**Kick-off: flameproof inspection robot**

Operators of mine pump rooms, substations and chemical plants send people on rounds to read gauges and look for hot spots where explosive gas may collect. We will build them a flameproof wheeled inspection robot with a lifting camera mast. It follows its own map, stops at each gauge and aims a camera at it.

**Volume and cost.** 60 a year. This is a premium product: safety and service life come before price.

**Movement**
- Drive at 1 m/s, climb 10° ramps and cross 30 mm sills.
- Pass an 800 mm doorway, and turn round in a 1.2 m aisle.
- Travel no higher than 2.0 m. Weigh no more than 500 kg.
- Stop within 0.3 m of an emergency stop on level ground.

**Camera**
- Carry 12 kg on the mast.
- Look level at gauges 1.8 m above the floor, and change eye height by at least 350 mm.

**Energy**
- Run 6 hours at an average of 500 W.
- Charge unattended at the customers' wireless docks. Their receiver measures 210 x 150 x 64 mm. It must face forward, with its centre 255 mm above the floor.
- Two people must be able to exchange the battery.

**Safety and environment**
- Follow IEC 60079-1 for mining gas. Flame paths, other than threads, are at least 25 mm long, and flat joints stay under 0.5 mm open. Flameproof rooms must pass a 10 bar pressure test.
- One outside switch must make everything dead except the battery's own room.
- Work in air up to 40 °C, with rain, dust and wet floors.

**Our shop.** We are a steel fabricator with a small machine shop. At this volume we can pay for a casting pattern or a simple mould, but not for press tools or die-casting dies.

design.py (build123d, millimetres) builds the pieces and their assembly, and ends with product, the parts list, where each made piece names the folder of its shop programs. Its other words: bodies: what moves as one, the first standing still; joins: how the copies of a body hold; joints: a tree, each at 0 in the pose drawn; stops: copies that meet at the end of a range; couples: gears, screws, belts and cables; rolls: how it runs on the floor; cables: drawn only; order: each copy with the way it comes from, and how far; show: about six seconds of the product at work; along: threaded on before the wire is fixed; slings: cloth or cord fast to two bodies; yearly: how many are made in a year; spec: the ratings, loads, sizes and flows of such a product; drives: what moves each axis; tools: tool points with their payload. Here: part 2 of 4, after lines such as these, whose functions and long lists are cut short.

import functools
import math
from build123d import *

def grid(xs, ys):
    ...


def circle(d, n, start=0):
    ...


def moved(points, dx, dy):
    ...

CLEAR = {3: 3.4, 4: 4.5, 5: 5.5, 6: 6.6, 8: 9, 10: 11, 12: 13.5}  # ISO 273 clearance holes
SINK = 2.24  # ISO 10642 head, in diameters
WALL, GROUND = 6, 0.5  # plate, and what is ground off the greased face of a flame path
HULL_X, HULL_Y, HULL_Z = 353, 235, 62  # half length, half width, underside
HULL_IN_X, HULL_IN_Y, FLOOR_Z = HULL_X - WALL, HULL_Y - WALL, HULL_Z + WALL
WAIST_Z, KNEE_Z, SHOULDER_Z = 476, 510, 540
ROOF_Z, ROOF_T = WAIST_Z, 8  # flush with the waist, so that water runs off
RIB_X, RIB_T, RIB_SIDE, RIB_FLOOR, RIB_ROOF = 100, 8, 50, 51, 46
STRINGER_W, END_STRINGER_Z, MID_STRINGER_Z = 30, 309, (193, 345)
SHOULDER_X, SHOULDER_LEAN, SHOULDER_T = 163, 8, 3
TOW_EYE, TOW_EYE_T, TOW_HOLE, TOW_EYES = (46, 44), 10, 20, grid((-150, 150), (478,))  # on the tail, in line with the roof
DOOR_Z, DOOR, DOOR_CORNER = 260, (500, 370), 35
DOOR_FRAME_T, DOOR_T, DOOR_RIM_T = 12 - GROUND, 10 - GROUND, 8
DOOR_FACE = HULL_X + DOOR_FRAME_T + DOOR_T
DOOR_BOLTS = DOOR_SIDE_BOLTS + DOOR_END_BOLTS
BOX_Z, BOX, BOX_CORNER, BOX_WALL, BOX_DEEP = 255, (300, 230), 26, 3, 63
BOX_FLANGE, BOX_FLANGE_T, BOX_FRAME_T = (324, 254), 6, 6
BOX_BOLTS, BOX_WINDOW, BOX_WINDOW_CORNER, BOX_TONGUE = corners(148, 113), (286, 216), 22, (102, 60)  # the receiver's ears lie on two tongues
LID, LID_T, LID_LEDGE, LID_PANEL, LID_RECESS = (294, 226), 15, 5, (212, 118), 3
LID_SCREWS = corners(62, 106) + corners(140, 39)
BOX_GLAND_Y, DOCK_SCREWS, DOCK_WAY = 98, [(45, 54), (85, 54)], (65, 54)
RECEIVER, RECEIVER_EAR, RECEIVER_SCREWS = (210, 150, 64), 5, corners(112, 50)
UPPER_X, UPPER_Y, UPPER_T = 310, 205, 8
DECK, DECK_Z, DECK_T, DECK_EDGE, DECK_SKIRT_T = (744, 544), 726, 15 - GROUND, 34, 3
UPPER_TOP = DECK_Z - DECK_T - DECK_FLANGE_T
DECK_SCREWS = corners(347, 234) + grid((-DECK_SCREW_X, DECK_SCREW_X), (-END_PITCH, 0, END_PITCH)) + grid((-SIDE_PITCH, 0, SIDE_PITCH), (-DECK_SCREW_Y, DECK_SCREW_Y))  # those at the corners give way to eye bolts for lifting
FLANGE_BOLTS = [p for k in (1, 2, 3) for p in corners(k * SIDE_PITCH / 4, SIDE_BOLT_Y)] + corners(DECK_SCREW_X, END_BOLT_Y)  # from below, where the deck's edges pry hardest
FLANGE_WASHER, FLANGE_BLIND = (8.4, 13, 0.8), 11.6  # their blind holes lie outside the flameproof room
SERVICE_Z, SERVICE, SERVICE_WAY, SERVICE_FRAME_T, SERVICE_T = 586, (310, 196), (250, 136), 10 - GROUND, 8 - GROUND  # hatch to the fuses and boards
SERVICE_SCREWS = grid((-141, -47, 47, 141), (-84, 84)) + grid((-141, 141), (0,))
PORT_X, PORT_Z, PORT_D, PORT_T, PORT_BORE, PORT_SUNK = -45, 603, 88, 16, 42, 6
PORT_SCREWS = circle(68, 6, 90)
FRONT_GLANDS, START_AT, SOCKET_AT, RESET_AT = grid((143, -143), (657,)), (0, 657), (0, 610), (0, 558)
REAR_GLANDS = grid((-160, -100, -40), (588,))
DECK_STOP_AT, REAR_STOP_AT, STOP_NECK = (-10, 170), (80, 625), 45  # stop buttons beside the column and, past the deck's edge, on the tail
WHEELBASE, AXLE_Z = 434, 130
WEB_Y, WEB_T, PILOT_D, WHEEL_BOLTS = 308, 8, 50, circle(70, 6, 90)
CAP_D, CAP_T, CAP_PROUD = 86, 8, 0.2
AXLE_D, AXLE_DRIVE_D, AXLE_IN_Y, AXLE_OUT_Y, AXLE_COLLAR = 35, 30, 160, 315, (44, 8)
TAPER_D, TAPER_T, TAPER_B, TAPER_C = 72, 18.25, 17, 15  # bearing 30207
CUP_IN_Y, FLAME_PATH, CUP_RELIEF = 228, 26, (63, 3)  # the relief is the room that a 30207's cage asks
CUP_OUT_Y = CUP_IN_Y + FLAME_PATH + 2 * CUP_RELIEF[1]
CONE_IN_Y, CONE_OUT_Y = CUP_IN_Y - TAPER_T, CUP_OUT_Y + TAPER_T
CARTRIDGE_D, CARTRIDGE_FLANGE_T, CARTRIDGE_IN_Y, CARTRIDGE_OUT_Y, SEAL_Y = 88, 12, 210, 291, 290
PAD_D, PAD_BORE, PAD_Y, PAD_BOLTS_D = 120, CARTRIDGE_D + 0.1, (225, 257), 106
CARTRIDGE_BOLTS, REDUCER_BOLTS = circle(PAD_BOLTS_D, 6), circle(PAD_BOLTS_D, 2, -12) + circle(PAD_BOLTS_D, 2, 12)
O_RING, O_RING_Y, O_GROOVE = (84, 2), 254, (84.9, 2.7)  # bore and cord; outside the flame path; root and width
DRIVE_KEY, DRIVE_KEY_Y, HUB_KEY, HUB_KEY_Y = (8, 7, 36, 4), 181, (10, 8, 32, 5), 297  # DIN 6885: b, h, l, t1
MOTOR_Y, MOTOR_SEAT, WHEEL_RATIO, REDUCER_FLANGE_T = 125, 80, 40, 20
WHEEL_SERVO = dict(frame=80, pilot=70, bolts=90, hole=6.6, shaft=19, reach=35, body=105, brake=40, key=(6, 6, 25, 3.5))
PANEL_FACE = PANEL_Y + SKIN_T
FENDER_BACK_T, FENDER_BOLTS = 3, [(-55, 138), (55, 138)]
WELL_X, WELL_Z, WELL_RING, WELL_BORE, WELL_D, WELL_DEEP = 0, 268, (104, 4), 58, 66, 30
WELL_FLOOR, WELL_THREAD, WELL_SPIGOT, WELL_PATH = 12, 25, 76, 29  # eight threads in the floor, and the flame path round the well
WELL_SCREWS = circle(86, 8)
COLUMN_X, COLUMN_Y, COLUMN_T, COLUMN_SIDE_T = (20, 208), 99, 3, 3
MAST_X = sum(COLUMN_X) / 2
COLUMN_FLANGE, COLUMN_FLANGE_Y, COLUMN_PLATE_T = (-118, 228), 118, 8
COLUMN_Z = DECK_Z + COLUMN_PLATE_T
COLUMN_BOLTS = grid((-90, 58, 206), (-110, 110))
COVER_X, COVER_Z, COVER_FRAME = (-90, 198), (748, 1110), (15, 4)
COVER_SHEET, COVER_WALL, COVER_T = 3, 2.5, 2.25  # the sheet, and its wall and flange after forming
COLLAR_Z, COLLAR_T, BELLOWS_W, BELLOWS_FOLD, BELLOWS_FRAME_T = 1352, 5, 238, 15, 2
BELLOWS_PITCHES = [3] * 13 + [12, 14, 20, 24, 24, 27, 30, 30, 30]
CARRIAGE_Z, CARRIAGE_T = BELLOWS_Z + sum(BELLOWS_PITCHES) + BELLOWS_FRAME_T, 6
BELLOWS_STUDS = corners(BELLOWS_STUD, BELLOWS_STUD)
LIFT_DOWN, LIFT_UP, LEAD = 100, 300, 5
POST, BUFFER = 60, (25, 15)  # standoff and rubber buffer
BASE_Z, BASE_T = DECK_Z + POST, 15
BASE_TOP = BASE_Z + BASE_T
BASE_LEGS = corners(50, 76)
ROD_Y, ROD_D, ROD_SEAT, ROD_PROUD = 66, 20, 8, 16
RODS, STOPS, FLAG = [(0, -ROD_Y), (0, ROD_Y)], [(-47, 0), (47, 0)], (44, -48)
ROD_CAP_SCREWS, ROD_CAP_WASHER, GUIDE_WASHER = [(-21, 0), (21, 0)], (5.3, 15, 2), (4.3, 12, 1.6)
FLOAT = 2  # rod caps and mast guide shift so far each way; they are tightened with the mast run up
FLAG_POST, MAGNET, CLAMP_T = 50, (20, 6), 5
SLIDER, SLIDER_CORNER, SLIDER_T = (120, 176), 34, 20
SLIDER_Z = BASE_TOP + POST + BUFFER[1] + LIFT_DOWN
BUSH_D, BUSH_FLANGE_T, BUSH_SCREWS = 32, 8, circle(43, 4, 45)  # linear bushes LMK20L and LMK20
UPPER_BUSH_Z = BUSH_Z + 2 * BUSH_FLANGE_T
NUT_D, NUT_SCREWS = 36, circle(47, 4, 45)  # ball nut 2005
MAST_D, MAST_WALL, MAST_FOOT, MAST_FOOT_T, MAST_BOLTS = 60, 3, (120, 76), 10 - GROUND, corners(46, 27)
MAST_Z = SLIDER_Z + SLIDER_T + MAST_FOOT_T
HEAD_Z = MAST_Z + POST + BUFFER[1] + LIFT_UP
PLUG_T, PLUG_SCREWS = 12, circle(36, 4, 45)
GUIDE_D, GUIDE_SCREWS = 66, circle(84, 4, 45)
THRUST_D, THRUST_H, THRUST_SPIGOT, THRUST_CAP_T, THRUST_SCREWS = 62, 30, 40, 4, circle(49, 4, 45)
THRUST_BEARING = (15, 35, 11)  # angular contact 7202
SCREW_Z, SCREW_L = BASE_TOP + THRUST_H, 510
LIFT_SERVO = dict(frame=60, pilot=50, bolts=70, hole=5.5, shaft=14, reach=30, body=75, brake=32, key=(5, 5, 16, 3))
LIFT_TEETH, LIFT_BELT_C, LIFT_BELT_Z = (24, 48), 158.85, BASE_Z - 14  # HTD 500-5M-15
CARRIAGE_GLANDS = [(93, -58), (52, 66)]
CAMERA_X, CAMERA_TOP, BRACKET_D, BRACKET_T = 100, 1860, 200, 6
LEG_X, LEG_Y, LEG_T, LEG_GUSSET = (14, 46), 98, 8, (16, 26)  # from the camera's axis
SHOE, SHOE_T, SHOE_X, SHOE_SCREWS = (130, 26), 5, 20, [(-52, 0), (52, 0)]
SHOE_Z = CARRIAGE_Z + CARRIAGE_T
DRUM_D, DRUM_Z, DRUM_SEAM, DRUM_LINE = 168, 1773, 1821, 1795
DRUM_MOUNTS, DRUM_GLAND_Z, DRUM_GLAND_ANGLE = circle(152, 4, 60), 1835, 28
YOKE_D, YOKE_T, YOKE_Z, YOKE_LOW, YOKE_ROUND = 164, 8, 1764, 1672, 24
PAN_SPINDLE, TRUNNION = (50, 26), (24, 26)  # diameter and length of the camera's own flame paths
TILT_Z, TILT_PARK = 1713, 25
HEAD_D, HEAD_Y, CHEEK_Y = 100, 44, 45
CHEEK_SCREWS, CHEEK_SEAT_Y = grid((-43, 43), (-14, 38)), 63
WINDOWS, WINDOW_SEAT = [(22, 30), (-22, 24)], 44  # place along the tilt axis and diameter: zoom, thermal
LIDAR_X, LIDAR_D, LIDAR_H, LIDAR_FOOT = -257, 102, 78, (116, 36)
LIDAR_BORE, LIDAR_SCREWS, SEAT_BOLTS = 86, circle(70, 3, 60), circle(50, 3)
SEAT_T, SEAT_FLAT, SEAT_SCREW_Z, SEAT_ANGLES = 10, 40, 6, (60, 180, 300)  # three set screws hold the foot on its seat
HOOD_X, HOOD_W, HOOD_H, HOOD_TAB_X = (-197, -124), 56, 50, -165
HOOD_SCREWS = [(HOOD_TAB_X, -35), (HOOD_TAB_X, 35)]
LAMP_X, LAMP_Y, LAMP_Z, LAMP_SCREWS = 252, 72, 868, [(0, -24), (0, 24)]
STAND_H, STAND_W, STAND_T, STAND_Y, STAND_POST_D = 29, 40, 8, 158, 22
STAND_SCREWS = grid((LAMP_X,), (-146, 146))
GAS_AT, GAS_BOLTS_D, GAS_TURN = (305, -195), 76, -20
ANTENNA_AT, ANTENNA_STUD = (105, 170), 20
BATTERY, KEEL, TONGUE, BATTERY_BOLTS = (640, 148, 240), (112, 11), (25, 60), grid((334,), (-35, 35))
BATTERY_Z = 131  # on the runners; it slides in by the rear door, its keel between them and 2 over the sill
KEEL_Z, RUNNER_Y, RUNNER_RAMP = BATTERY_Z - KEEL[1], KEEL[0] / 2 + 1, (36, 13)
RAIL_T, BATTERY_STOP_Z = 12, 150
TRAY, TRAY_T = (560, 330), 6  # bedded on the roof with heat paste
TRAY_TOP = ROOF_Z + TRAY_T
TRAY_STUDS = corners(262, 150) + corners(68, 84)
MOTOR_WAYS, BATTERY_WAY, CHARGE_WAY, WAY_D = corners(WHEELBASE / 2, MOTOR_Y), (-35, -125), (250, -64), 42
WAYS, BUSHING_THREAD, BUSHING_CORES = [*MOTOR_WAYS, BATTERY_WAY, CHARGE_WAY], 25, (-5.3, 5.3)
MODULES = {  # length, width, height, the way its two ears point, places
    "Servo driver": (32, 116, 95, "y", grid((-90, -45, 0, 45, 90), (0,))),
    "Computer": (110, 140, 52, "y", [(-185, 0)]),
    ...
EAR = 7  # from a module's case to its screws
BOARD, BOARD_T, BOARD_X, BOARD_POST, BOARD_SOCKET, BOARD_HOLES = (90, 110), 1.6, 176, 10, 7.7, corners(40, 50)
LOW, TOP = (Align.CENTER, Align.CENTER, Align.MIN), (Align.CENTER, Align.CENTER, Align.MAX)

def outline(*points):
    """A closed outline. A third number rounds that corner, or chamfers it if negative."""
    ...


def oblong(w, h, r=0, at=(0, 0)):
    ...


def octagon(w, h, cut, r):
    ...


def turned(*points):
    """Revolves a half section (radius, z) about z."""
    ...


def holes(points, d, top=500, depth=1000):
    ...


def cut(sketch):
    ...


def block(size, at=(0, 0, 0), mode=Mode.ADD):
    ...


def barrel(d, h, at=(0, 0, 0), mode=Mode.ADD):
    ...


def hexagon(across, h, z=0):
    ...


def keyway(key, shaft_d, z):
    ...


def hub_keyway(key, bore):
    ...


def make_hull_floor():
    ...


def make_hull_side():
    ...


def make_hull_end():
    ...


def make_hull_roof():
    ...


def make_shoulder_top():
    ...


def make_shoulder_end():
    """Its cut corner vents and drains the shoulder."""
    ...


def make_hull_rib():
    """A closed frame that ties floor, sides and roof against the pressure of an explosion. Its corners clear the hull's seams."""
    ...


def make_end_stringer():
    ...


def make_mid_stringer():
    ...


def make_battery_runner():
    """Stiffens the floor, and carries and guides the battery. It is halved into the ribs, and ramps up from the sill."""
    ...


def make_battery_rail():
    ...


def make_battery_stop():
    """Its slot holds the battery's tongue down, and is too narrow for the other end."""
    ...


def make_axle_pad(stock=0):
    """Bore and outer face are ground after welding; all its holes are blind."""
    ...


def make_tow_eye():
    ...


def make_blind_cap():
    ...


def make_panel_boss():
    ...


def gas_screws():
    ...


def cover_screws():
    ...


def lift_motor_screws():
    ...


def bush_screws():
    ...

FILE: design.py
def make_mast_guide():
    bore, flange = MAST_D / 2 + 0.5, 48
    with BuildPart() as guide:
        turned((bore, -COLUMN_PLATE_T, -1), (GUIDE_D / 2, -COLUMN_PLATE_T, -1), (GUIDE_D / 2, 0), (flange, 0), (flange, 10, -1), (bore, 10, -1))
        holes(GUIDE_SCREWS, 4 + 2 * FLOAT)
    return guide.part


def shoe_screws():
    return [p for y in (-1, 1) for p in moved(SHOE_SCREWS, CAMERA_X + SHOE_X - MAST_X, y * (LEG_Y + LEG_T / 2))]


def make_carriage():
    with BuildPart() as carriage:
        extrude(oblong(BELLOWS_W, BELLOWS_W, 2), CARRIAGE_T)
        holes(PLUG_SCREWS, CLEAR[6])
        holes(BELLOWS_STUDS, CLEAR[4])
        holes(shoe_screws(), 5)
        holes(CARRIAGE_GLANDS, 16)
    return carriage.part


# ======== Camera bracket
def make_bracket_shoe():
    with BuildPart() as shoe:
        extrude(oblong(*SHOE, 6), SHOE_T)
        holes(SHOE_SCREWS, CLEAR[5])
    return shoe.part


def make_bracket_leg():
    high, (a, b), (out, up) = CAMERA_TOP - SHOE_Z - SHOE_T, LEG_X, LEG_GUSSET
    with BuildPart() as leg:
        extrude(outline((a - out, 0), (b, 0), (b, high), (a - out, high), (a, high - up, 8), (a, up, 8)), LEG_T)
    return leg.part


def make_bracket_top():
    with BuildPart() as top:
        barrel(BRACKET_D, BRACKET_T)
        extrude(oblong(LEG_X[1] - LEG_X[0] + LEG_GUSSET[0], 2 * (LEG_Y + LEG_T), 2, ((sum(LEG_X) - LEG_GUSSET[0]) / 2, 0)), BRACKET_T)
        holes(DRUM_MOUNTS, CLEAR[6])
    return top.part


# ======== Deck fittings and electronics tray
def seat_screws():
    return [Rot(0, 0, a) * Pos(LIDAR_FOOT[0] / 2 - 2, 0, SEAT_SCREW_Z) * Rot(0, 90, 0) for a in SEAT_ANGLES]


def make_lidar_seat():
    with BuildPart() as seat:
        barrel(LIDAR_BORE - 0.6, SEAT_T)
        for a in SEAT_ANGLES:
            cut(Rot(0, 0, a) * oblong(10, 40, at=(SEAT_FLAT + 5, 0)))
        holes(SEAT_BOLTS, CLEAR[5])
    return seat.part


def make_lidar_foot():
    r, bore, high = LIDAR_FOOT[0] / 2, LIDAR_BORE / 2, LIDAR_FOOT[1]
    with BuildPart() as foot:
        turned((bore, 0, -0.5), (r, 0, -0.5), (r, high, -1.5), (10, high, -0.5), (10, high - 8), (bore, high - 8, 2))
        holes(LIDAR_SCREWS, CLEAR[4])
        with Locations(*seat_screws()):
            Cylinder(5 / 2, 40, mode=Mode.SUBTRACT)
    return foot.part


def make_cable_hood():
    def plan(inset):
        w = HOOD_W / 2 - inset
        return outline((HOOD_X[0] - inset, -w), (HOOD_X[1] - inset, -w, w - 4), (HOOD_X[1] - inset, w, w - 4), (HOOD_X[0] - inset, w))

    with BuildPart() as hood:
        extrude(plan(0), HOOD_H)
        fillet(hood.edges().group_by(Axis.Z)[-1].sort_by(Axis.X)[1:], 2)
        extrude(oblong(16, HOOD_W + 28, 5, (HOOD_TAB_X, 0)), 3)
        extrude(plan(2.5), HOOD_H - 2.5, mode=Mode.SUBTRACT)
        holes(HOOD_SCREWS, CLEAR[4])
    return hood.part


def lamp_screws():
    return [p for y in (-LAMP_Y, LAMP_Y) for p in moved(LAMP_SCREWS, 0, y)]


def make_stand_post():
    r, bore, high = STAND_POST_D / 2, CLEAR[6] / 2, STAND_H - STAND_T
    with BuildPart() as post:
        turned((bore, 0), (r, 0, -0.5), (r, high, -0.5), (bore, high))
    return post.part


def make_lamp_stand():
    with BuildPart() as stand:
        extrude(oblong(STAND_W, 2 * STAND_Y, 8), STAND_T)
        holes(lamp_screws() + moved(STAND_SCREWS, -LAMP_X, 0), CLEAR[6])
    return stand.part


def ears(name):
    w, d, h, way, places = MODULES[name]
    return [(s * (w / 2 + EAR), 0) if way == "x" else (0, s * (d / 2 + EAR)) for s in (-1, 1)]


def module_screws():
    return [p for name in MODULES for place in MODULES[name][4] for p in moved(ears(name), *place)]


def make_tray():
    with BuildPart() as tray:
        extrude(oblong(*TRAY, 10), TRAY_T)
        holes(WAYS, WAY_D)
        holes(TRAY_STUDS, 7)
        holes(module_screws(), 4)
        holes(moved(BOARD_HOLES, BOARD_X, 0), 3)
    return tray.part


def make_stop_board():
    with BuildPart() as board:
        extrude(oblong(*BOARD, 2), BOARD_T)
        holes(BOARD_HOLES, 3.2)
    return board.part


# ======== Standard parts. A screw's origin is where its head bears.
PITCH = {3: 0.5, 4: 0.7, 5: 0.8, 6: 1, 8: 1.25, 10: 1.5, 12: 1.75}
SOCKET_HEAD = {3: (5.5, 2.5), 4: (7, 3), 5: (8.5, 4), 6: (10, 5), 8: (13, 6), 10: (16, 8)}  # head, key
BUTTON_HEAD = {3: 5.7, 4: 7.6, 5: 9.5, 6: 10.5, 8: 14, 10: 17.5}
NUTS = {4: (7, 3.2), 5: (8, 4.7)}


def socket(across, top, depth):
    extrude(Pos(0, 0, top - depth) * outline(*circle(across / math.cos(math.pi / 6), 6)), depth, mode=Mode.SUBTRACT)


@functools.cache
def make_screw(name):
    kind, size = name.split(" M")
    m, long = map(int, size.split("x"))
    shank = [(0, -long), (m / 2, -long, -0.1 * m)]
    with BuildPart() as screw:
        if kind == "ISO4762":
            turned(*shank, (m / 2, 0), (SOCKET_HEAD[m][0] / 2, 0), (SOCKET_HEAD[m][0] / 2, m, -0.1 * m), (0, m))
            socket(SOCKET_HEAD[m][1], m, 0.55 * m)
        elif kind == "ISO7380":
            r = BUTTON_HEAD[m] / 2
            turned(*shank, (m / 2, 0), (r, 0), (r, 0.1 * m), (0.8 * r, 0.35 * m), (0.45 * r, 0.55 * m), (0, 0.55 * m))
            socket(0.62 * m, 0.55 * m, 0.33 * m)
        elif kind == "ISO10642":
            turned(*shank, (m / 2, (1 - SINK) * m / 2), (SINK * m / 2, 0), (0, 0))
            socket(0.62 * m, 0, 0.44 * m)
        else:
            turned(*shank, (m / 2, 0), (0, 0))
            socket(m / 2, 0, 0.4 * long)
    return screw.part


def make_nut(m, across, high):
    with BuildPart() as nut:
        hexagon(across, high)
        holes([(0, 0)], m)
    return nut.part


def make_stud(long):
    with BuildPart() as stud:
        turned((0, 0), (3.2, 0), (3.2, 0.8), (2.5, 0.8), (2.5, long, -0.6), (0, long))
    return stud.part


def make_dowel(d, long):
    """m6, for a reamed hole."""
    with BuildPart() as pin:
        turned((0, 0), (d / 2 + 0.006, 0, -0.1 * d), (d / 2 + 0.006, long, -0.1 * d), (0, long))
    return pin.part


def make_standoff(m, across, long, stud):
    with BuildPart() as post:
        hexagon(across, long)
        barrel(m, stud, (0, 0, -stud))
        holes([(0, 0)], m, long, 2 * m + 1)
    return post.part


def make_key(key):
    with BuildPart() as bar:
        with BuildSketch():
            SlotOverall(key[2], key[0])
        extrude(amount=key[1])
    return bar.part


def make_ring(bore, d, high, edge=0.3):
    with BuildPart() as ring:
        turned((bore / 2, 0, -edge), (d / 2, 0, -edge), (d / 2, high, -edge), (bore / 2, high, -edge))
    return ring.part


def make_inner_ring(size):
    bore, d, wide = size
    return make_ring(bore, bore + 0.32 * (d - bore), wide)


def make_outer_ring(size):
    """With its balls and shields."""
    bore, d, wide = size
    inner, lip = bore / 2 + 0.16 * (d - bore) + 0.04, d / 2 - 0.16 * (d - bore)
    with BuildPart() as ring:
        turned((inner, 0.3), (lip, 0.3), (lip, 0), (d / 2, 0, -0.3), (d / 2, wide, -0.3), (lip, wide), (lip, wide - 0.3), (inner, wide - 0.3))
    return ring.part


TAPER_ANGLE, TAPER_LEAN, TAPER_APEX, TAPER_REACH, TAPER_ROLLERS = 13.856, 11.931, -117.359, 129.395, 17  # 30207


def make_taper_cup():
    race = [0.04 + (z - TAPER_APEX) * math.tan(math.radians(TAPER_ANGLE)) for z in (0, TAPER_C)]
    with BuildPart() as cup:
        turned((race[0], 0), (TAPER_D / 2, 0, 1.5), (TAPER_D / 2, TAPER_C), (race[1], TAPER_C))
    return cup.part


def make_taper_cone():
    half, long = math.radians(TAPER_ANGLE - TAPER_LEAN), 0.68 * TAPER_B
    low, high, front = TAPER_T - 0.87 * TAPER_B, TAPER_T - 0.19 * TAPER_B, TAPER_T - TAPER_B
    a, b = ((z - TAPER_APEX) * math.tan(math.radians(TAPER_LEAN) - half) + 0.3 for z in (low, high))
    with BuildPart() as cone:
        with Locations(*[Rot(0, 0, 360 * k / TAPER_ROLLERS) * Pos(0, 0, TAPER_APEX) * Rot(0, TAPER_LEAN, 0) * Pos(0, 0, TAPER_REACH) for k in range(TAPER_ROLLERS)]):
            Cone((TAPER_REACH - long / 2) * math.tan(half), (TAPER_REACH + long / 2) * math.tan(half), long)
        turned((AXLE_D / 2, front), (a + 0.8, front), (a + 0.8, low), (a, low), (b, high), (b + 2.8, high), (b + 2.8, TAPER_T), (AXLE_D / 2, TAPER_T, 1.5))
    return cone.part


def make_shaft_seal():
    """50 x 72 x 8 with a dust lip; the air side lies on z = 0."""
    r, o = PILOT_D / 2, TAPER_D / 2
    with BuildPart() as seal:
        turned((o, 0, -0.7), (o, 8, -0.7), (o - 3, 8), (o - 3, 2.2), (r + 2.4, 2.2), (r + 2.8, 7.6), (r + 1.8, 7.6), (r, 5.8), (r + 1.4, 2), (r, 0.8), (r, 0.3), (r + 1.8, 0))
    return seal.part


def make_o_ring():
    with BuildPart() as ring:
        Torus(sum(O_RING) / 2, O_RING[1] / 2)
    return ring.part


def make_gland(m, thread, high, bore):
    with BuildPart() as gland:
        turned((0, -thread), (m / 2, -thread, -0.5), (m / 2, 0), (m / 2, high, -1.5), (0, high))
        hexagon(m + 3, 4)
        for z in range(high - 9, 8, -20):
            hexagon(m + 3, 6, z)
        holes([(0, 0)], bore)
    return gland.part


def make_bushing():
    """Two leads are cast into it."""
    with BuildPart() as bushing:
        turned((0, -ROOF_T - 4), (BUSHING_THREAD / 2, -ROOF_T - 4, -1), (BUSHING_THREAD / 2, 22, -1), (0, 22))
        hexagon(30, 14)
        holes(grid(BUSHING_CORES, (0,)), 9.2)
    return bushing.part


def make_entry_body():
    with BuildPart() as body:
        turned((5.1, -UPPER_T), (10, -UPPER_T, -0.5), (10, 0), (12, 0), (12, 16), (10.5, 18), (10.5, 34), (5.1, 34))
        hexagon(27, 6)
        holes([(0, 0)], 10.2)
    return body.part


def make_entry_nut():
    with BuildPart() as nut:
        hexagon(24, 7, 34)
        turned((0, 41), (11, 41), (11, 45, 3), (0, 45))
        holes([(0, 0)], 10.2)
    return nut.part


# ======== Servo motors: the flange's face lies on z = 0, the shaft points to +z
ENCODER_H, SOCKET_H, SOCKETS = 25, 12, (-9, 9)


def servo_section(s):
    return octagon(s["frame"], s["frame"], 0.33 * s["frame"], 3)


def servo_length(s):
    return s["body"] + s["brake"] + ENCODER_H + SOCKET_H


def make_servo_stator(s):
    with BuildPart() as stator:
        extrude(oblong(s["frame"], s["frame"], 6), -10)
        extrude(servo_section(s), -s["body"])
        barrel(s["pilot"], 3)
        holes([(0, 0)], s["shaft"] + 0.1)
        holes([(0, 0)], 0.55 * s["frame"], -18, s["body"] - 30)
        holes(circle(s["bolts"], 4, 45), s["hole"], 0, 10)
    return stator.part


def make_servo_rotor(s):
    with BuildPart() as rotor:
        r, core, end = s["shaft"] / 2, 0.275 * s["frame"] - 0.5, -s["body"] - s["brake"]
        turned((0, end + 1), (r, end + 1), (r, 12.1 - s["body"]), (core, 12.1 - s["body"]), (core, -18.1), (r, -18.1), (r, s["reach"], -0.5), (0, s["reach"]))
        keyway(s["key"], s["shaft"], servo_key_z(s))
    return rotor.part


def servo_key_z(s):
    return s["reach"] - 2 - s["key"][2] / 2


def make_servo_brake(s):
    with BuildPart() as brake:
        extrude(Pos(0, 0, -s["body"]) * servo_section(s), -s["brake"])
        chamfer(brake.edges().group_by(Axis.Z)[-1], 0.8)
        holes([(0, 0)], s["shaft"] + 0.1)
    return brake.part


def make_servo_encoder(s):
    with BuildPart() as encoder:
        low = -servo_length(s)
        turned((0, low + SOCKET_H), (0.42 * s["frame"], low + SOCKET_H, 4), (0.42 * s["frame"], -s["body"] - s["brake"]), (0, -s["body"] - s["brake"]))
        for x, d in zip(SOCKETS, (17, 13)):
            barrel(d, SOCKET_H, (x, 0, low))
    return encoder.part


# ======== Right-angle reducer, 90 frame, in the axle's coordinates
def reducer_input_place():
    return Pos(0, 0, MOTOR_Y) * Rot(-90, 0, 0)


def reducer_output_outline(play):
    end = CONE_IN_Y - AXLE_COLLAR[1] - 1
    return [(0, MOTOR_Y + 20 - play), (19.5 + play, MOTOR_Y + 20 - play), (29.5 + play, MOTOR_Y + 30 - play), (29.5 + play, MOTOR_Y + 33 + play), (22 + play, MOTOR_Y + 33 + play),
            (22 + play, 171 - play), (36 + play, 171 - play), (36 + play, 195 + play), (22 + play, 195 + play), (22 + play, end + 20 * play), (0, end + 20 * play)]


def reducer_input_outline(play):
    return [(0, 20 - play), (19.5 + play, 20 - play), (29.5 + play, 30 - play), (29.5 + play, 33 + play), (18 + play, 33 + play), (18 + play, MOTOR_SEAT - 4 + 40 * play), (0, MOTOR_SEAT - 4 + 40 * play)]


def make_reducer_case():
    back = PAD_Y[0] - REDUCER_FLANGE_T
    with BuildPart() as case:
        barrel(PAD_D, REDUCER_FLANGE_T, (0, 0, back))
        cut(oblong(200, 20, at=(0, -66)))
        barrel(90, back - MOTOR_Y, (0, 0, MOTOR_Y))
        extrude(Pos(0, 0, MOTOR_Y - 45) * oblong(90, 90, 8), 90)
        extrude(reducer_input_place() * oblong(80, 80, 6), MOTOR_SEAT)
        holes([(0, 0)], CARTRIDGE_D + 0.04, PAD_Y[0], PAD_Y[0] - CARTRIDGE_IN_Y + 1)
        holes([(0, 0)], AXLE_COLLAR[0] + 4, CARTRIDGE_IN_Y, 9)
        holes(REDUCER_BOLTS, CLEAR[8], PAD_Y[0], REDUCER_FLANGE_T)
        revolve(Plane.XZ * outline(*reducer_output_outline(0.05)), Axis.Z, mode=Mode.SUBTRACT)
        revolve(reducer_input_place() * (Plane.XZ * outline(*reducer_input_outline(0.05))), Axis((0, 0, MOTOR_Y), (0, 1, 0)), mode=Mode.SUBTRACT)
        with Locations(reducer_input_place()):
            holes([(0, 0)], WHEEL_SERVO["pilot"] + 0.04, MOTOR_SEAT, 3.5)
            holes(circle(WHEEL_SERVO["bolts"], 4, 45), 6, MOTOR_SEAT, 14)
    return case.part


def make_reducer_output():
    with BuildPart() as output:
        turned(*reducer_output_outline(0))
        holes([(0, 0)], AXLE_DRIVE_D + 0.02, 300, 300 - AXLE_IN_Y + 1)
        block((AXLE_DRIVE_D - 2 * DRIVE_KEY[3] + 2 * DRIVE_KEY[1] + 0.6, DRIVE_KEY[0], 100), (0, 0, AXLE_IN_Y), Mode.SUBTRACT)
    return output.part


def make_reducer_input():
    s = WHEEL_SERVO
    reach = s["shaft"] / 2 - s["key"][3] + s["key"][1] + 0.3
    with BuildPart() as pinion:
        turned(*reducer_input_outline(0))
        holes([(0, 0)], s["shaft"] + 0.02, MOTOR_SEAT, s["reach"] + 1)
        block((reach, s["key"][0], s["reach"]), (reach / 2, 0, MOTOR_SEAT - s["reach"]), Mode.SUBTRACT)
    return pinion.part


# ======== Lift parts
SCREW_JOURNAL, SCREW_END, SCREW_KEY = 32, (12, 78), (4, 4, 20, 2.5)
SENSOR_L, SENSOR_GAP = 50, 10  # at the buffers, which give 5 under the motor's peak force
HTD = dict(pitch=5, land=0.572, back=1.17, tooth=(1.45, 2), belt=15, face=17, flange=1.5, hub=9)


def make_ball_screw():
    j, e = THRUST_BEARING[0] / 2, SCREW_END[0] / 2
    with BuildPart() as screw:
        turned((0, -SCREW_END[1]), (e, -SCREW_END[1], -0.5), (e, -SCREW_JOURNAL), (j, -SCREW_JOURNAL, -0.5), (j, 0), (10, 0, -0.3), (10, SCREW_L, -1), (0, SCREW_L))
        keyway(SCREW_KEY, SCREW_END[0], LIFT_BELT_Z - SCREW_Z)
    return screw.part


def make_ball_nut():
    with BuildPart() as nut:
        barrel(58, 10, (0, 0, -10))
        block((58, 44, 10), (0, 0, -10), Mode.INTERSECT)
        turned((0, 0), (NUT_D / 2, 0), (NUT_D / 2, 41, -0.8), (0, 41))
        holes([(0, 0)], 20.4)
        holes(NUT_SCREWS + circle(47, 2), CLEAR[6])
    return nut.part


def make_lock_nut():
    with BuildPart() as nut:
        turned((7.5, -7), (12.5, -7, -0.5), (12.5, -1.5), (10.3, 0), (7.5, 0))
        with PolarLocations(12.5, 4):
            Box(4, 4, 20, mode=Mode.SUBTRACT)
    return nut.part


def make_linear_bush(long):
    with BuildPart() as bush:
        extrude(oblong(42, 42, 5), BUSH_FLANGE_T)
        turned((0, BUSH_FLANGE_T - long), (BUSH_D / 2, BUSH_FLANGE_T - long, -0.6), (BUSH_D / 2, 0), (0, 0))
        holes([(0, 0)], ROD_D + 0.04)
        holes(BUSH_SCREWS, CLEAR[5])
    return bush.part


def make_buffer():
    with BuildPart() as buffer:
        turned((0, -10), (4, -10), (4, 0), (BUFFER[0] / 2, 0), (BUFFER[0] / 2, BUFFER[1], 2), (0, BUFFER[1]))
    return buffer.part


def make_magnet():
    with BuildPart() as magnet:
        turned((0, -8), (2.5, -8, -0.5), (2.5, 0), (MAGNET[0] / 2, 0, -0.5), (MAGNET[0] / 2, MAGNET[1], -0.3), (0, MAGNET[1]))
    return magnet.part


def make_sensor(d, long):
    """Threaded barrel; its sensing face lies on z = 0."""
    with BuildPart() as sensor:
        turned((0, -long), (d / 2, -long, -0.1 * d), (d / 2, 0, -0.3), (0, 0))
    return sensor.part


def belt_loop(kind, teeth, centres):
    """Pitch radii, lean of the runs and length of a run. The small pulley lies at -centres."""
    r1, r2 = (n * kind["pitch"] / math.tau for n in teeth)
    lean = math.asin((r2 - r1) / centres)
    return r1, r2, lean, centres * math.cos(lean)


def belt_point(kind, teeth, centres, s, out):
    r1, r2, lean, run = belt_loop(kind, teeth, centres)
    wrap, start = r2 * (math.pi + 2 * lean), math.pi / 2 + lean
    if s < run:
        x, r, a, along = -centres, r1, start, s
    elif s < run + wrap:
        x, r, a, along = 0, r2, start - (s - run) / r2, 0
    elif s < 2 * run + wrap:
        x, r, a, along = 0, r2, -start, s - run - wrap
    else:
        x, r, a, along = -centres, r1, -start - (s - 2 * run - wrap) / r1, 0
    return x + (r + out) * math.cos(a) + along * math.sin(a), (r + out) * math.sin(a) - along * math.cos(a)


def make_belt(kind, teeth, centres):
    r1, r2, lean, run = belt_loop(kind, teeth, centres)
    wrap, (w, h) = r2 * (math.pi + 2 * lean), kind["tooth"]
    count = round((2 * run + wrap + r1 * (math.pi - 2 * lean)) / kind["pitch"])
    form = [(-w, 0), (-w / 2, 0.9 * h), (w / 2, 0.9 * h), (w, 0)]
    inside = [belt_point(kind, teeth, centres, (k + 0.5) * kind["pitch"] + u, -kind["land"] - v) for k in range(count) for u, v in form]
    a, b, c, d = (belt_point(kind, teeth, centres, s, kind["back"]) for s in (0, run, run + wrap, 2 * run + wrap))
    with BuildPart() as belt:
        with BuildSketch():
            with BuildLine():
                Line(a, b)
                ThreePointArc(b, (r2 + kind["back"], 0), c)
                Line(c, d)
                ThreePointArc(d, (-centres - r1 - kind["back"], 0), a)
            make_face()
            Polygon(*inside[::-1], align=None, mode=Mode.SUBTRACT)
        extrude(amount=kind["belt"] / 2, both=True)
    return belt.part


def pulley_hub(kind, up):
    """Height of the middle of the hub, where the set screw lies."""
    return up * (kind["face"] / 2 + kind["flange"] + kind["hub"] / 2)


def make_pulley(kind, teeth, centres, which, bore, hub_d, up, key, set_screw):
    r1, r2, lean, run = belt_loop(kind, teeth, centres)
    pitch_r, (w, h), wide = (r1, r2)[which], kind["tooth"], kind["face"] + 2 * kind["flange"]
    phase = math.pi / 2 + lean + (which * run - kind["pitch"] / 2) / pitch_r
    r = pitch_r - kind["land"]
    gap = [(r, -1.15 * w / r), (r - h, -0.7 * w / r), (r - h, 0.7 * w / r), (r, 1.15 * w / r)]
    rim = [(s * math.cos(phase + k * math.tau / teeth[which] + a), s * math.sin(phase + k * math.tau / teeth[which] + a)) for k in range(teeth[which]) for s, a in gap]
    with BuildPart() as pulley:
        barrel(hub_d, kind["hub"], (0, 0, pulley_hub(kind, up) - kind["hub"] / 2))
        with Locations((0, 0, -wide / 2), (0, 0, kind["face"] / 2)):
            Cylinder(r + 1.5 * kind["flange"], kind["flange"], align=LOW)
        add(Solid.extrude(Face(Wire.make_polygon([(x, y, -kind["face"] / 2) for x, y in rim])), (0, 0, kind["face"])))
        holes([(0, 0)], bore)
        hub_keyway(key, bore)
        with Locations(Pos(0, 0, pulley_hub(kind, up)) * Rot(-90, 0, 0)):
            Cylinder(set_screw / 2, hub_d, align=LOW, mode=Mode.SUBTRACT)
    return pulley.part


def make_bellows():
    def folds(w):
        tops = [sum(BELLOWS_PITCHES[:k]) for k in range(len(BELLOWS_PITCHES) + 1)]
        rows = [(w, 0)] + [row for a, b in zip(tops, tops[1:]) for row in ((w - 2 * BELLOWS_FOLD, (a + b) / 2), (w, b))]
        return [Pos(0, 0, z) * octagon(size, size, 2, 0) for size, z in rows]

    with BuildPart() as bellows:
        loft(folds(BELLOWS_W), ruled=True)
        loft(folds(BELLOWS_W - 5), ruled=True, mode=Mode.SUBTRACT)
    return bellows.part


def make_bellows_frame(studs):
    with BuildPart() as frame:
        extrude(oblong(BELLOWS_W, BELLOWS_W, 2), BELLOWS_FRAME_T)
        cut(oblong(BELLOWS_W - 2 * BELLOWS_FOLD - 4, BELLOWS_W - 2 * BELLOWS_FOLD - 4))
        for x, y in studs:
            barrel(4, 12, (x, y, BELLOWS_FRAME_T))
    return frame.part


# ======== Pan-tilt camera
def drum_glands():
    return [Rot(0, 0, a) * Pos(DRUM_D / 2 - 2, 0, DRUM_GLAND_Z - DRUM_SEAM) * Rot(0, 90, 0) for a in (-DRUM_GLAND_ANGLE, DRUM_GLAND_ANGLE)]


def pan_spindle(foot, play):
    r, top = PAN_SPINDLE[0] / 2 + play, foot + PAN_SPINDLE[1]
    return [(r, foot), (r, top - play), (r + 6, top - play), (r + 6, top + 8 + play), (0, top + 8 + play)]


def make_camera_drum():
    """From its seam."""
    r, low, line, high = DRUM_D / 2, DRUM_Z - DRUM_SEAM, DRUM_LINE - DRUM_SEAM, CAMERA_TOP - DRUM_SEAM
    with BuildPart() as drum:
        turned((r, low, -1), (r, line - 0.5), (r - 0.5, line), (r, line + 0.5), (r, -1), (r - 1, 0), (r, 1), (r, high, -1), (0, high), *pan_spindle(low, 0.04)[::-1])
        holes(DRUM_MOUNTS, 6, high, 16)
        with Locations(*drum_glands()):
            Cylinder(16 / 2, 20, align=TOP, mode=Mode.SUBTRACT)
            Cylinder(22 / 2, 5, align=LOW, mode=Mode.SUBTRACT)
    return drum.part


def cheek_screws():
    return [Rot(0, 0, a) * Plane.XZ.location * Pos(x, z, CHEEK_SEAT_Y) for a in (0, 180) for x, z in CHEEK_SCREWS]


def make_camera_yoke():
    """From the tilt axis."""
    r, low, seam = YOKE_D / 2, YOKE_LOW - TILT_Z, YOKE_Z - TILT_Z
    with BuildPart() as yoke:
        turned((0, low), (r, low, YOKE_ROUND), (r, seam - 0.5), (r - 0.5, seam), (r, seam + 0.5), (r, seam + YOKE_T, -0.5), (PAN_SPINDLE[0] / 2, seam + YOKE_T), *pan_spindle(DRUM_Z - TILT_Z, 0)[1:])
        block((YOKE_D + 2, 2 * CHEEK_Y, seam - low), (0, 0, low), Mode.SUBTRACT)
        with Locations(Rot(90, 0, 0)):
            Cylinder(TRUNNION[0] / 2 + 0.04, 2 * (CHEEK_Y + TRUNNION[1] + 0.04), mode=Mode.SUBTRACT)
        with Locations(*cheek_screws()):
            Cylinder(3.2, 30, align=LOW, mode=Mode.SUBTRACT)
    return yoke.part


def make_cheek_screw():
    with BuildPart() as head:
        turned((0, 0), (SOCKET_HEAD[3][0] / 2, 0), (SOCKET_HEAD[3][0] / 2, 3, -0.3), (0, 3))
        socket(SOCKET_HEAD[3][1], 3, 1.6)
    return head.part


def window_seats():
    return [Pos(WINDOW_SEAT, 0, z) * Rot(0, 90, 0) for z, d in WINDOWS]


def make_camera_head():
    """z is the tilt axis, and the lenses look along +x."""
    pin, end = TRUNNION[0] / 2, CHEEK_Y + TRUNNION[1]
    half = [(HEAD_D / 2, HEAD_Y, 3), (pin, HEAD_Y, 0), (pin, end, -0.5), (0, end, 0)]
    with BuildPart() as head:
        turned(*[(r, -z, edge) for r, z, edge in half[::-1]], *half)
        for seat, (z, d) in zip(window_seats(), WINDOWS):
            with Locations(seat):
                Cylinder(d / 2, 10, align=LOW, mode=Mode.SUBTRACT)
    return head.part


def make_window(d):
    with BuildPart() as glass:
        barrel(d - 0.3, 3)
    return glass.part


TIE_Z, TIE_CABLE = 1720, (66, -98)  # from the camera's axis


def make_cable_tie():
    def loop(gap):
        return outline((LEG_X[0] - gap, -LEG_Y - LEG_T - gap, gap), (TIE_CABLE[0] + 5 + gap, -LEG_Y - LEG_T - gap, 4 + gap), (TIE_CABLE[0] + 5 + gap, TIE_CABLE[1] + 5 + gap, 4 + gap),
                       (TIE_CABLE[0] - 8, TIE_CABLE[1] + 5 + gap), (LEG_X[1], gap - LEG_Y), (LEG_X[0] - gap, gap - LEG_Y, gap))

    with BuildPart() as tie:
        extrude(loop(1.1), 3.6)
        cut(loop(0))
    return tie.part


# ======== Deck sensors
LIDAR_BANDS, LAMP_AXIS = (14, 60), LAMP_Z - DECK_Z - STAND_H


def make_lidar_base():
    with BuildPart() as base:
        turned((0, 0), (LIDAR_D / 2, 0, -1), (LIDAR_D / 2, LIDAR_BANDS[0], -1), (0, LIDAR_BANDS[0]))
        holes(LIDAR_SCREWS, 4, 7, 7)
    return base.part


def make_lidar_window():
    with BuildPart() as window:
        barrel(LIDAR_D - 2, LIDAR_BANDS[1] - LIDAR_BANDS[0], (0, 0, LIDAR_BANDS[0]))
    return window.part


def make_lidar_cap():
    with BuildPart() as cap:
        turned((0, LIDAR_BANDS[1]), (LIDAR_D / 2, LIDAR_BANDS[1], -1), (LIDAR_D / 2, LIDAR_H, 7), (0, LIDAR_H))
    return cap.part


def lamp_axis():
    return Pos(0, 0, LAMP_AXIS) * Rot(0, 90, 0)


def make_lamp():
    with BuildPart() as housing:
        turned((0, -38), (45, -38, 8), (45, 6), (52, 38), (66, 38, -2), (66, 73), (56, 73), (30, 50), (0, 50))
        fin = extrude(Plane.XZ * outline((40, 7), (47, 7), (65, 28, 6), (65, 39), (40, 39)), 1.5, both=True, mode=Mode.PRIVATE)
        with PolarLocations(0, 24):
            add(fin)
    with BuildPart() as lamp:
        extrude(oblong(STAND_W, 68, 5), 9)
        extrude(Plane.XZ * outline((-20, 9), (8, 9), (2, LAMP_AXIS - 40), (-26, LAMP_AXIS - 40)), 15, both=True)
        add(lamp_axis() * housing.part)
        holes(LAMP_SCREWS, 6, 9, 9)
    return lamp.part


def make_lamp_bezel():
    with BuildPart() as bezel:
        turned((55, 73), (68, 73, -1), (68, 84, 3), (55, 84, -2))
    return bezel.part


def make_lamp_glass():
    with BuildPart() as glass:
        barrel(110, 7, (0, 0, 73))
    return glass.part


GAS_ENTRY = (30, 72)  # height and reach of the cable entry

def make_gas_head():
    with BuildPart() as head:
        turned((0, 0), (44, 0), (44, 9, 2), (32, 9), (32, 44, 2), (28, 46), (28, 70, 3), (22, 72), (22, 86), (0, 86))
        with Locations(Pos(0, 0, GAS_ENTRY[0]) * Rot(0, 90, 0)):
            for r, reach in ((18, 42), (16, GAS_ENTRY[1] - 8)):
                Cylinder(r, reach, align=LOW)
        with Locations(gas_display()):
            Box(28, 24, 10, align=LOW, mode=Mode.SUBTRACT)
        holes(circle(GAS_BOLTS_D, 4, 45), CLEAR[4])
    return head.part


def gas_display():
    return Rot(0, 0, -110) * Pos(28, 0, 28) * Rot(0, 90, 0) * Rot(0, 0, 90)


def make_gas_display():
    with BuildPart() as display:
        block((28, 24, 2))
    return display.part


def make_gas_cap():
    with BuildPart() as cap:
        turned((0, 86), (27, 86, -1), (27, 94), (22, 94), (22, 102), (28, 102), (28, 109, 2), (0, 109))
        with PolarLocations(24, 8):
            block((5, 5, 8), (0, 0, 94))
    return cap.part


def make_gas_nut():
    with BuildPart() as nut:
        hexagon(28, 8)
        holes([(0, 0)], 10.2, 8, 6)
    return nut.part


def make_antenna():
    with BuildPart() as antenna:
        turned((0, -ANTENNA_STUD), (8, -ANTENNA_STUD), (8, 0), (32, 0), (30, 48, 14), (0, 48))
    return antenna.part


# ======== Controls and electrics
def make_button(m, d, high):
    with BuildPart() as button:
        r = d / 2
        turned((0, -30), (m / 2 - 2, -30), (m / 2 - 2, -UPPER_T), (m / 2, -UPPER_T), (m / 2, 0), (0.75 * r, 0), (0.75 * r, high - 10), (r, high - 10), (r, high, 2), (0.7 * r, high), (0.7 * r, high - 1.5), (0, high - 1.5))
        hexagon(m + 4, 4)
    return button.part


def make_service_socket():
    with BuildPart() as plug:
        turned((0, -25), (10, -25), (10, -UPPER_T), (12.5, -UPPER_T), (12.5, 0), (24, 0), (24, 18), (26, 18), (26, 30, 2), (19, 30), (19, 35, 1.5), (0, 35))
        holes(circle(18, 3, 90), 5, 35, 2)
    return plug.part


def make_stop_body():
    with BuildPart() as body:
        turned((0, -40), (11, -40), (11, -UPPER_T), (12.5, -UPPER_T), (12.5, 0), (30, 0), (30, 1.5), (15, 1.5), (15, 14, 1.5), (0, 14))
    return body.part


def make_stop_head():
    with BuildPart() as head:
        turned((0, 14), (9, 14), (9, 21), (20, 21, 1.5), (20, 39, 9), (0, 39))
    return head.part


def make_stop_neck():
    with BuildPart() as neck:
        turned((0, -UPPER_T), (12.5, -UPPER_T, -0.5), (12.5, 0), (17, 0), (17, STOP_NECK), (0, STOP_NECK))
        hexagon(36, 10)
        holes([(0, 0)], 25, STOP_NECK, 12)
        holes([(0, 0)], 23, STOP_NECK, STOP_NECK - 3)
        holes([(0, 0)], 16)
    return neck.part


def make_microphone():
    with BuildPart() as capsule:
        turned((0, -20), (6, -20), (6, -UPPER_T), (10, -UPPER_T), (10, 0), (PORT_BORE / 2 + 2.9, 0), (PORT_BORE / 2 + 2.9, PORT_T / 2, -0.6), (0, PORT_T / 2))
    return capsule.part


ISOLATOR_L, ISOLATOR_POLES, KNOB_Z = 52, (-14, 14), WELL_FLOOR + 9.5


def make_isolator():
    """From the back of the well's floor."""
    r, top = WELL_THREAD / 2, KNOB_Z - 0.5
    with BuildPart() as switch:
        turned((0, 12 - ISOLATOR_L), (30, 12 - ISOLATOR_L, 3), (30, 0), (r, 0), (r, top, -0.5), (0, top))
        holes([(0, 0)], 12.06, top, top + 10)
        holes([(0, 0)], 24.2, -9.95, 10.1)
        for x in ISOLATOR_POLES:
            barrel(10, 12, (x, 0, -ISOLATOR_L))
    return switch.part


def make_isolator_spindle():
    with BuildPart() as spindle:
        turned((0, -20), (12, -20), (12, -10), (6, -10), (6, KNOB_Z), (0, KNOB_Z))
        block((8, 8, 7.5), (0, 0, KNOB_Z))
        holes([(0, 0)], 3, KNOB_Z + 7.5, 7)
    return spindle.part


def make_isolator_knob():
    with BuildPart() as knob:
        turned((0, 0), (12, 0), (12, 9.5, 2), (7, 9.5), (7, 8.5), (0, 8.5))
        block((8, 8, 7.5), mode=Mode.SUBTRACT)
        holes([(0, 0)], CLEAR[3])
    return knob.part


def make_isolator_lever():
    with BuildPart() as lever:
        extrude(oblong(10, 12, at=(0, -15)), 7)
        extrude(oblong(26, 9, 3, (0, -19.5)), 17)
        holes([(0, 0)], 24)
    return lever.part


def make_charge_socket():
    r = WELL_THREAD / 2
    with BuildPart() as inlet:
        turned((0, -20), (9, -20), (9, -8), (r, -8), (r, WELL_FLOOR), (22, WELL_FLOOR), (22, WELL_FLOOR + 7), (19, WELL_FLOOR + 7), (19, WELL_FLOOR + 23, 3), (0, WELL_FLOOR + 23))
    return inlet.part


def make_dock_sensor():
    """In the front box's coordinates."""
    (a, z), (b, _) = DOCK_SCREWS
    with BuildPart() as sensor:
        block((b - a + 18, 3, 34), ((a + b) / 2, -BOX[1] / 2 - 1.5, z - 7))
        with Locations(Pos((a + b) / 2, -BOX[1] / 2 - 7, z + 25) * Rot(0, 90, 0)):
            Cylinder(6, b - a + 18)
        with Locations(*[Pos(x, -BOX[1] / 2, z) * Rot(90, 0, 0) for x in (a, b)]):
            Cylinder(CLEAR[3] / 2, 10, mode=Mode.SUBTRACT)
    return sensor.part


def make_receiver():
    with BuildPart() as receiver:
        extrude(oblong(RECEIVER[0], RECEIVER[1], 6), RECEIVER[2])
        extrude(oblong(RECEIVER[0] + 30, RECEIVER[1] - 30, 4), RECEIVER_EAR)
        holes(RECEIVER_SCREWS, CLEAR[5])
    return receiver.part


BATTERY_POLES = [(290, -40), (290, 40), (230, -40)]  # plugs for plus, minus and data, behind the rear door


def make_battery():
    """A keel with a tapered nose leads it between the runners, and a folding handle at each end lets two people slide it."""
    front, tip, heel = -BATTERY[0] / 2, -BATTERY[0] / 2 - TONGUE[0], BATTERY_BOLTS[0][0] + 12
    edge = [(heel, KEEL[0] / 2, 5), (front + 60, KEEL[0] / 2, 0), (front, TONGUE[1] / 2, 0), (tip, TONGUE[1] / 2 - 4, 0)]
    with BuildPart() as battery:
        block((BATTERY[0] + 16, 134, 52), (0, 0, 130))  # handles, folded down; a key passes them to the bolts
        block((BATTERY[0] + 20, 110, 41), (0, 0, 142), Mode.SUBTRACT)
        extrude(oblong(*BATTERY[:2], 5), BATTERY[2])
        extrude(Pos(0, 0, -KEEL[1]) * outline(*edge, *[(x, -y, r) for x, y, r in edge[::-1]]), KEEL[1])
        chamfer(battery.edges().filter_by(Axis.Y).group_by(Axis.Z)[0].sort_by(Axis.X)[0], 5)
        chamfer(battery.edges().filter_by(Axis.Y).filter_by_position(Axis.Z, 0, 0).sort_by(Axis.X)[0], 3)
        for x, y in BATTERY_POLES:
            barrel(24, 15, (x, y, BATTERY[2]))
        block((70, 36, 22), (270, 0, BATTERY[2]))  # fuse holder
        holes(BATTERY_BOLTS, 7)
    return battery.part


def make_module(name):
    """A cased unit with two ears, cooling grooves, and its keyed sockets in a row on top."""
    w, d, h, way, places = MODULES[name]
    with BuildPart() as module:
        extrude(oblong(w, d, 2), h)
        with Locations(*[(0, 0, z) for z in range(10, h - 6, 9)]):
            for s in (-1, 1):
                block((3, d, 4) if way == "y" else (w, 3, 4), (s * w / 2, 0, 0) if way == "y" else (0, s * d / 2, 0), Mode.SUBTRACT)
        extrude(oblong(w + 4 * EAR, 16, 3) if way == "x" else oblong(16, d + 4 * EAR, 3), 3)
        block((w - 8, 14, 8) if way == "x" else (14, d - 8, 8), (0, 0, h))
        holes(ears(name), CLEAR[4])
    return module.part


# ======== Places
def on(place, points, z=0, turn=Location()):
    return [place * Pos(x, y, z) * turn for x, y in points]


def on_each(places, points=((0, 0),), z=0, turn=Location()):
    return [p for place in places for p in on(place, points, z, turn)]


def upright(x, y, z):
    """Place of a stiffener that stands up the back of a wall, with its middle there."""
    return Plane((x + WALL / 2, y, z), x_dir=(0, 1, 0), z_dir=(-1, 0, 0)).location


def level(x, y, z):
    """Likewise, along the wall."""
    return Pos(x, y - WALL / 2, z) * Rot(-90, 0, 0)


FLOOR, FLIP, HALF_TURN = Location(), Rot(180, 0, 0), Rot(0, 0, 180)
SIDES = NEAR, FAR = [Rot(0, 0, a) * Plane.XZ.location for a in (0, 180)]
ENDS = FRONT, REAR = [Rot(0, 0, a) * Plane.XZ.location for a in (-90, 90)]
DOORS = on_each(ENDS, [(0, DOOR_Z)])
BOX_BACK = FRONT * Pos(0, BOX_Z, DOOR_FACE + BOX_FLANGE_T)
WHEELS = on_each(SIDES, grid((-WHEELBASE / 2, WHEELBASE / 2), (AXLE_Z,)))
MOTORS = [w * reducer_input_place() * Pos(0, 0, MOTOR_SEAT) * FLIP for w in WHEELS]
WELLS = on_each(SIDES, [(WELL_X, WELL_Z)], PANEL_FACE)
WELL_BACKS = on_each(WELLS, z=WELL_RING[1] - WELL_DEEP - WELL_FLOOR)
PORT, SERVICE_HATCH = NEAR * Pos(PORT_X, PORT_Z, UPPER_Y), FAR * Pos(0, SERVICE_Z, UPPER_Y)
KNOB = WELL_BACKS[0] * Pos(0, 0, KNOB_Z)
STOP_BUTTONS = [Pos(*DECK_STOP_AT, DECK_Z), REAR * Pos(*REAR_STOP_AT, UPPER_X + STOP_NECK)]
ENTRIES = on(FRONT, FRONT_GLANDS, UPPER_X) + on(REAR, REAR_GLANDS, UPPER_X)
BOX_GLANDS = on(BOX_BACK, grid((BOX_GLAND_Y, -BOX_GLAND_Y), (BOX[1] / 2,)), BOX_DEEP / 2, Rot(-90, 0, 0))
MAST, CAMERA = Pos(MAST_X, 0, 0), Pos(CAMERA_X, 0, 0)
LIFT_MOTOR = MAST * Pos(-LIFT_BELT_C, 0, BASE_TOP) * FLIP
LIFT_PULLEYS = on(MAST, [(-LIFT_BELT_C, 0), (0, 0)], LIFT_BELT_Z)
FLAGS, FLAG_REACH = [MAST * Pos(*FLAG, SLIDER_Z) * FLIP, MAST * Pos(*FLAG, SLIDER_Z + SLIDER_T)], FLAG_POST + MAGNET[1] + SENSOR_GAP
LIMIT_Z = (SLIDER_Z - LIFT_DOWN - FLAG_REACH, SLIDER_Z + LIFT_UP + SLIDER_T + FLAG_REACH)
DRUM, YOKE = CAMERA * Pos(0, 0, DRUM_SEAM), CAMERA * Pos(0, 0, TILT_Z)
HEAD = CAMERA * NEAR * Pos(0, TILT_Z, 0) * Rot(0, 0, 180 - TILT_PARK)
LIDAR = Pos(LIDAR_X, 0, DECK_Z + LIDAR_FOOT[1])
LAMPS = on(FLOOR, grid((LAMP_X,), (-LAMP_Y, LAMP_Y)), DECK_Z + STAND_H)
GAS = Pos(*GAS_AT, DECK_Z) * Rot(0, 0, GAS_TURN)
RADIAL = Rot(-90, 0, 0)
BEARING_TURNS = ((CUP_IN_Y, FLIP), (CUP_OUT_Y, Location()))

# Each kind of screw: its standard, and the places of its copies. All go in with thread locker, and none opens into a flameproof room.
# Those that hold a flame path shut are of class 12.9, or 10.9 if countersunk. Deck screws are tightened to 60 N m, flange bolts to 20 N m.
SCREWS = {
    "Door bolt": ("ISO4762 M8x20", on_each(DOORS, DOOR_BOLTS, DOOR_FACE)),
    "Box bolt": ("ISO4762 M6x14", on(BOX_BACK, BOX_BOLTS)),
    "Receiver screw": ("ISO4762 M5x10", on(BOX_BACK, RECEIVER_SCREWS, RECEIVER_EAR)),
    "Lid screw": ("ISO4762 M4x10", on(BOX_BACK, LID_SCREWS, BOX_DEEP + BOX_FRAME_T + LID_LEDGE)),
    "Dock screw": ("ISO4762 M3x6", [BOX_BACK * Pos(x, -BOX[1] / 2 - 3, z) * Rot(90, 0, 0) for x, z in DOCK_SCREWS]),
    "Deck screw": ("ISO10642 M12x30", on(FLOOR, DECK_SCREWS, DECK_Z)),
    "Flange bolt": ("ISO4762 M8x20", on(FLOOR, FLANGE_BOLTS, UPPER_TOP - FLANGE_WASHER[2], FLIP)),
    "Service screw": ("ISO10642 M8x16", on(SERVICE_HATCH, SERVICE_SCREWS, SERVICE_FRAME_T + SERVICE_T)),
    "Port screw": ("ISO4762 M6x16", on(PORT, PORT_SCREWS, PORT_T - PORT_SUNK)),
    "Fender screw": ("ISO7380 M8x20", on_each(WHEELS, FENDER_BOLTS, PANEL_FACE + FENDER_BACK_T)),
    "Well screw": ("ISO10642 M5x16", on_each(WELLS, WELL_SCREWS, WELL_RING[1])),
    "Knob screw": ("ISO7380 M3x6", [KNOB * Pos(0, 0, 8.5)]),
    "Cartridge bolt": ("ISO4762 M8x25", on_each(WHEELS, CARTRIDGE_BOLTS, PAD_Y[1] + CARTRIDGE_FLANGE_T)),
    "Reducer bolt": ("ISO4762 M8x30", on_each(WHEELS, REDUCER_BOLTS, PAD_Y[0] - REDUCER_FLANGE_T, FLIP)),
    "Motor screw": ("ISO4762 M6x20", on_each(MOTORS, circle(WHEEL_SERVO["bolts"], 4, 45), -10, FLIP)),
    "Wheel bolt": ("ISO4762 M8x20", on_each(WHEELS, WHEEL_BOLTS, WEB_Y + WEB_T)),
    "Axle screw": ("ISO7380 M10x25", on_each(WHEELS, z=WEB_Y + WEB_T + CAP_PROUD + CAP_T)),
    "Battery bolt": ("ISO4762 M6x20", on(FLOOR, BATTERY_BOLTS, BATTERY_Z)),
    "Module screw": ("ISO4762 M4x8", on(FLOOR, module_screws(), TRAY_TOP + 3)),
    "Board screw": ("ISO4762 M3x6", on(Pos(BOARD_X, 0, 0), BOARD_HOLES, TRAY_TOP + BOARD_POST + BOARD_T)),
    "Column bolt": ("ISO4762 M6x14", on(FLOOR, COLUMN_BOLTS, COLUMN_Z)),
    "Cover screw": ("ISO7380 M4x12", on(NEAR, cover_screws(), COLUMN_Y + COVER_T + COVER_FRAME[1]) + on(FAR, [(-x, z) for x, z in cover_screws()], COLUMN_Y + COVER_T + COVER_FRAME[1])),
    "Base bolt": ("ISO4762 M6x25", on(MAST, BASE_LEGS, BASE_TOP)),
    "Rod screw": ("ISO4762 M8x20", on(MAST, RODS, BASE_Z, FLIP)),
    "Thrust screw": ("ISO4762 M5x45", on(MAST, THRUST_SCREWS, SCREW_Z + THRUST_CAP_T)),
    "Lift motor screw": ("ISO4762 M5x30", on(MAST, lift_motor_screws(), BASE_TOP + 10)),
    "Lift set screw": ("ISO4026 M5x6", [p * Pos(0, d / 2 + 6, pulley_hub(HTD, up)) * RADIAL for p, d, up in zip(LIFT_PULLEYS, (LIFT_SERVO["shaft"], SCREW_END[0]), (1, -1))]),
    "Ball nut screw": ("ISO4762 M6x25", on(MAST, NUT_SCREWS, SLIDER_Z - 10, FLIP)),
    "Bush screw": ("ISO4762 M5x30", on(MAST, bush_screws(), UPPER_BUSH_Z)),
    "Mast bolt": ("ISO4762 M6x20", on(MAST, MAST_BOLTS, MAST_Z)),
    "Rod cap screw": ("ISO4762 M5x20", on_each(on(MAST, RODS), ROD_CAP_SCREWS, HEAD_Z + COLUMN_PLATE_T + 12 + ROD_CAP_WASHER[2])),
    "Guide screw": ("ISO4762 M4x16", on(MAST, GUIDE_SCREWS, HEAD_Z + COLUMN_PLATE_T + 10 + GUIDE_WASHER[2])),
    "Carriage screw": ("ISO4762 M6x16", on(MAST, PLUG_SCREWS, SHOE_Z)),
    "Shoe screw": ("ISO4762 M5x10", on(MAST, shoe_screws(), SHOE_Z + SHOE_T)),
    "Camera screw": ("ISO7380 M6x16", on(CAMERA, DRUM_MOUNTS, CAMERA_TOP + BRACKET_T)),
    "Lidar screw": ("ISO4762 M4x12", on(LIDAR, LIDAR_SCREWS, -8, FLIP)),
    "Seat bolt": ("ISO4762 M5x16", on(Pos(LIDAR_X, 0, DECK_Z), SEAT_BOLTS, SEAT_T)),
    "Lidar foot screw": ("ISO4026 M5x16", [Pos(LIDAR_X, 0, DECK_Z) * p for p in seat_screws()]),
    "Hood screw": ("ISO7380 M4x10", on(FLOOR, HOOD_SCREWS, DECK_Z + 3)),
    "Lamp screw": ("ISO4762 M6x16", on_each(LAMPS, LAMP_SCREWS, -STAND_T, FLIP)),
    "Stand screw": ("ISO4762 M6x35", on(FLOOR, STAND_SCREWS, DECK_Z + STAND_H)),
    "Gas screw": ("ISO4762 M4x16", on(FLOOR, gas_screws(), DECK_Z + 9)),
}


def put(shape, places):
    return [place * shape for place in places]


def screws(name):
    return put(make_screw(SCREWS[name][0]), SCREWS[name][1])


def washers(name, size):
    return put(make_ring(*size, 0), [place * Pos(0, 0, -size[2]) for place in SCREWS[name][1]])


def modules(name):
    return put(make_module(name), on(FLOOR, MODULES[name][4], TRAY_TOP))


if __name__ == "__main__":
    post, small_gland, axle_key = make_standoff(8, 13, POST, 8), make_gland(16, 9, 22, 8.2), make_key(HUB_KEY)
    assembly = Compound(children=[
        Pos(0, 0, HULL_Z) * make_hull_floor(),  # Hull floor-1
        *put(make_hull_side(), on_each(SIDES, z=HULL_Y)),  # Hull side
        *put(make_hull_end(), on_each(ENDS, z=HULL_IN_X)),  # Hull end
        Pos(0, 0, ROOF_Z - ROOF_T) * make_hull_roof(),  # Hull roof-1
        *put(make_shoulder_top(), on_each([FLOOR, HALF_TURN], z=SHOULDER_Z - SHOULDER_T)),  # Shoulder top
        *put(make_shoulder_end(), [end * Pos(0, 0, z) for end in ENDS for z in (SHOULDER_X, -SHOULDER_X - SHOULDER_T)]),  # Shoulder end
        *put(make_hull_rib(), on_each(ENDS, z=RIB_X - RIB_T / 2)),  # Hull rib
        *put(make_end_stringer(), [side * level(s * (HULL_IN_X + RIB_X + RIB_T / 2) / 2, END_STRINGER_Z, HULL_IN_Y) for side in SIDES for s in (-1, 1)]),  # End stringer
        *put(make_mid_stringer(), [side * level(0, z, HULL_IN_Y) for side in SIDES for z in MID_STRINGER_Z]),  # Mid stringer
        *put(make_battery_runner(), on_each(SIDES, z=RUNNER_Y)),  # Battery runner
        REAR * Pos(0, FLOOR_Z, BATTERY_BOLTS[0][0] - RAIL_T / 2) * make_battery_rail(),  # Battery rail-1
        FRONT * Pos(0, FLOOR_Z, BATTERY[0] / 2) * make_battery_stop(),  # Battery stop-1
        *put(make_axle_pad(), WHEELS),  # Axle pad
        *put(make_tow_eye(), on(REAR, moved(TOW_EYES, TOW_EYE_T / 2, 0), HULL_X, Rot(0, -90, 0))),  # Tow eye
        *put(make_blind_cap(), on(FRONT * Pos(0, BOX_Z, 0), BOX_BOLTS, DOOR_FACE - DOOR_T, FLIP) + on(PORT, PORT_SCREWS, -UPPER_T, FLIP)),  # Blind cap
        *put(make_panel_boss(), on_each(WHEELS, FENDER_BOLTS, HULL_Y)),  # Panel boss
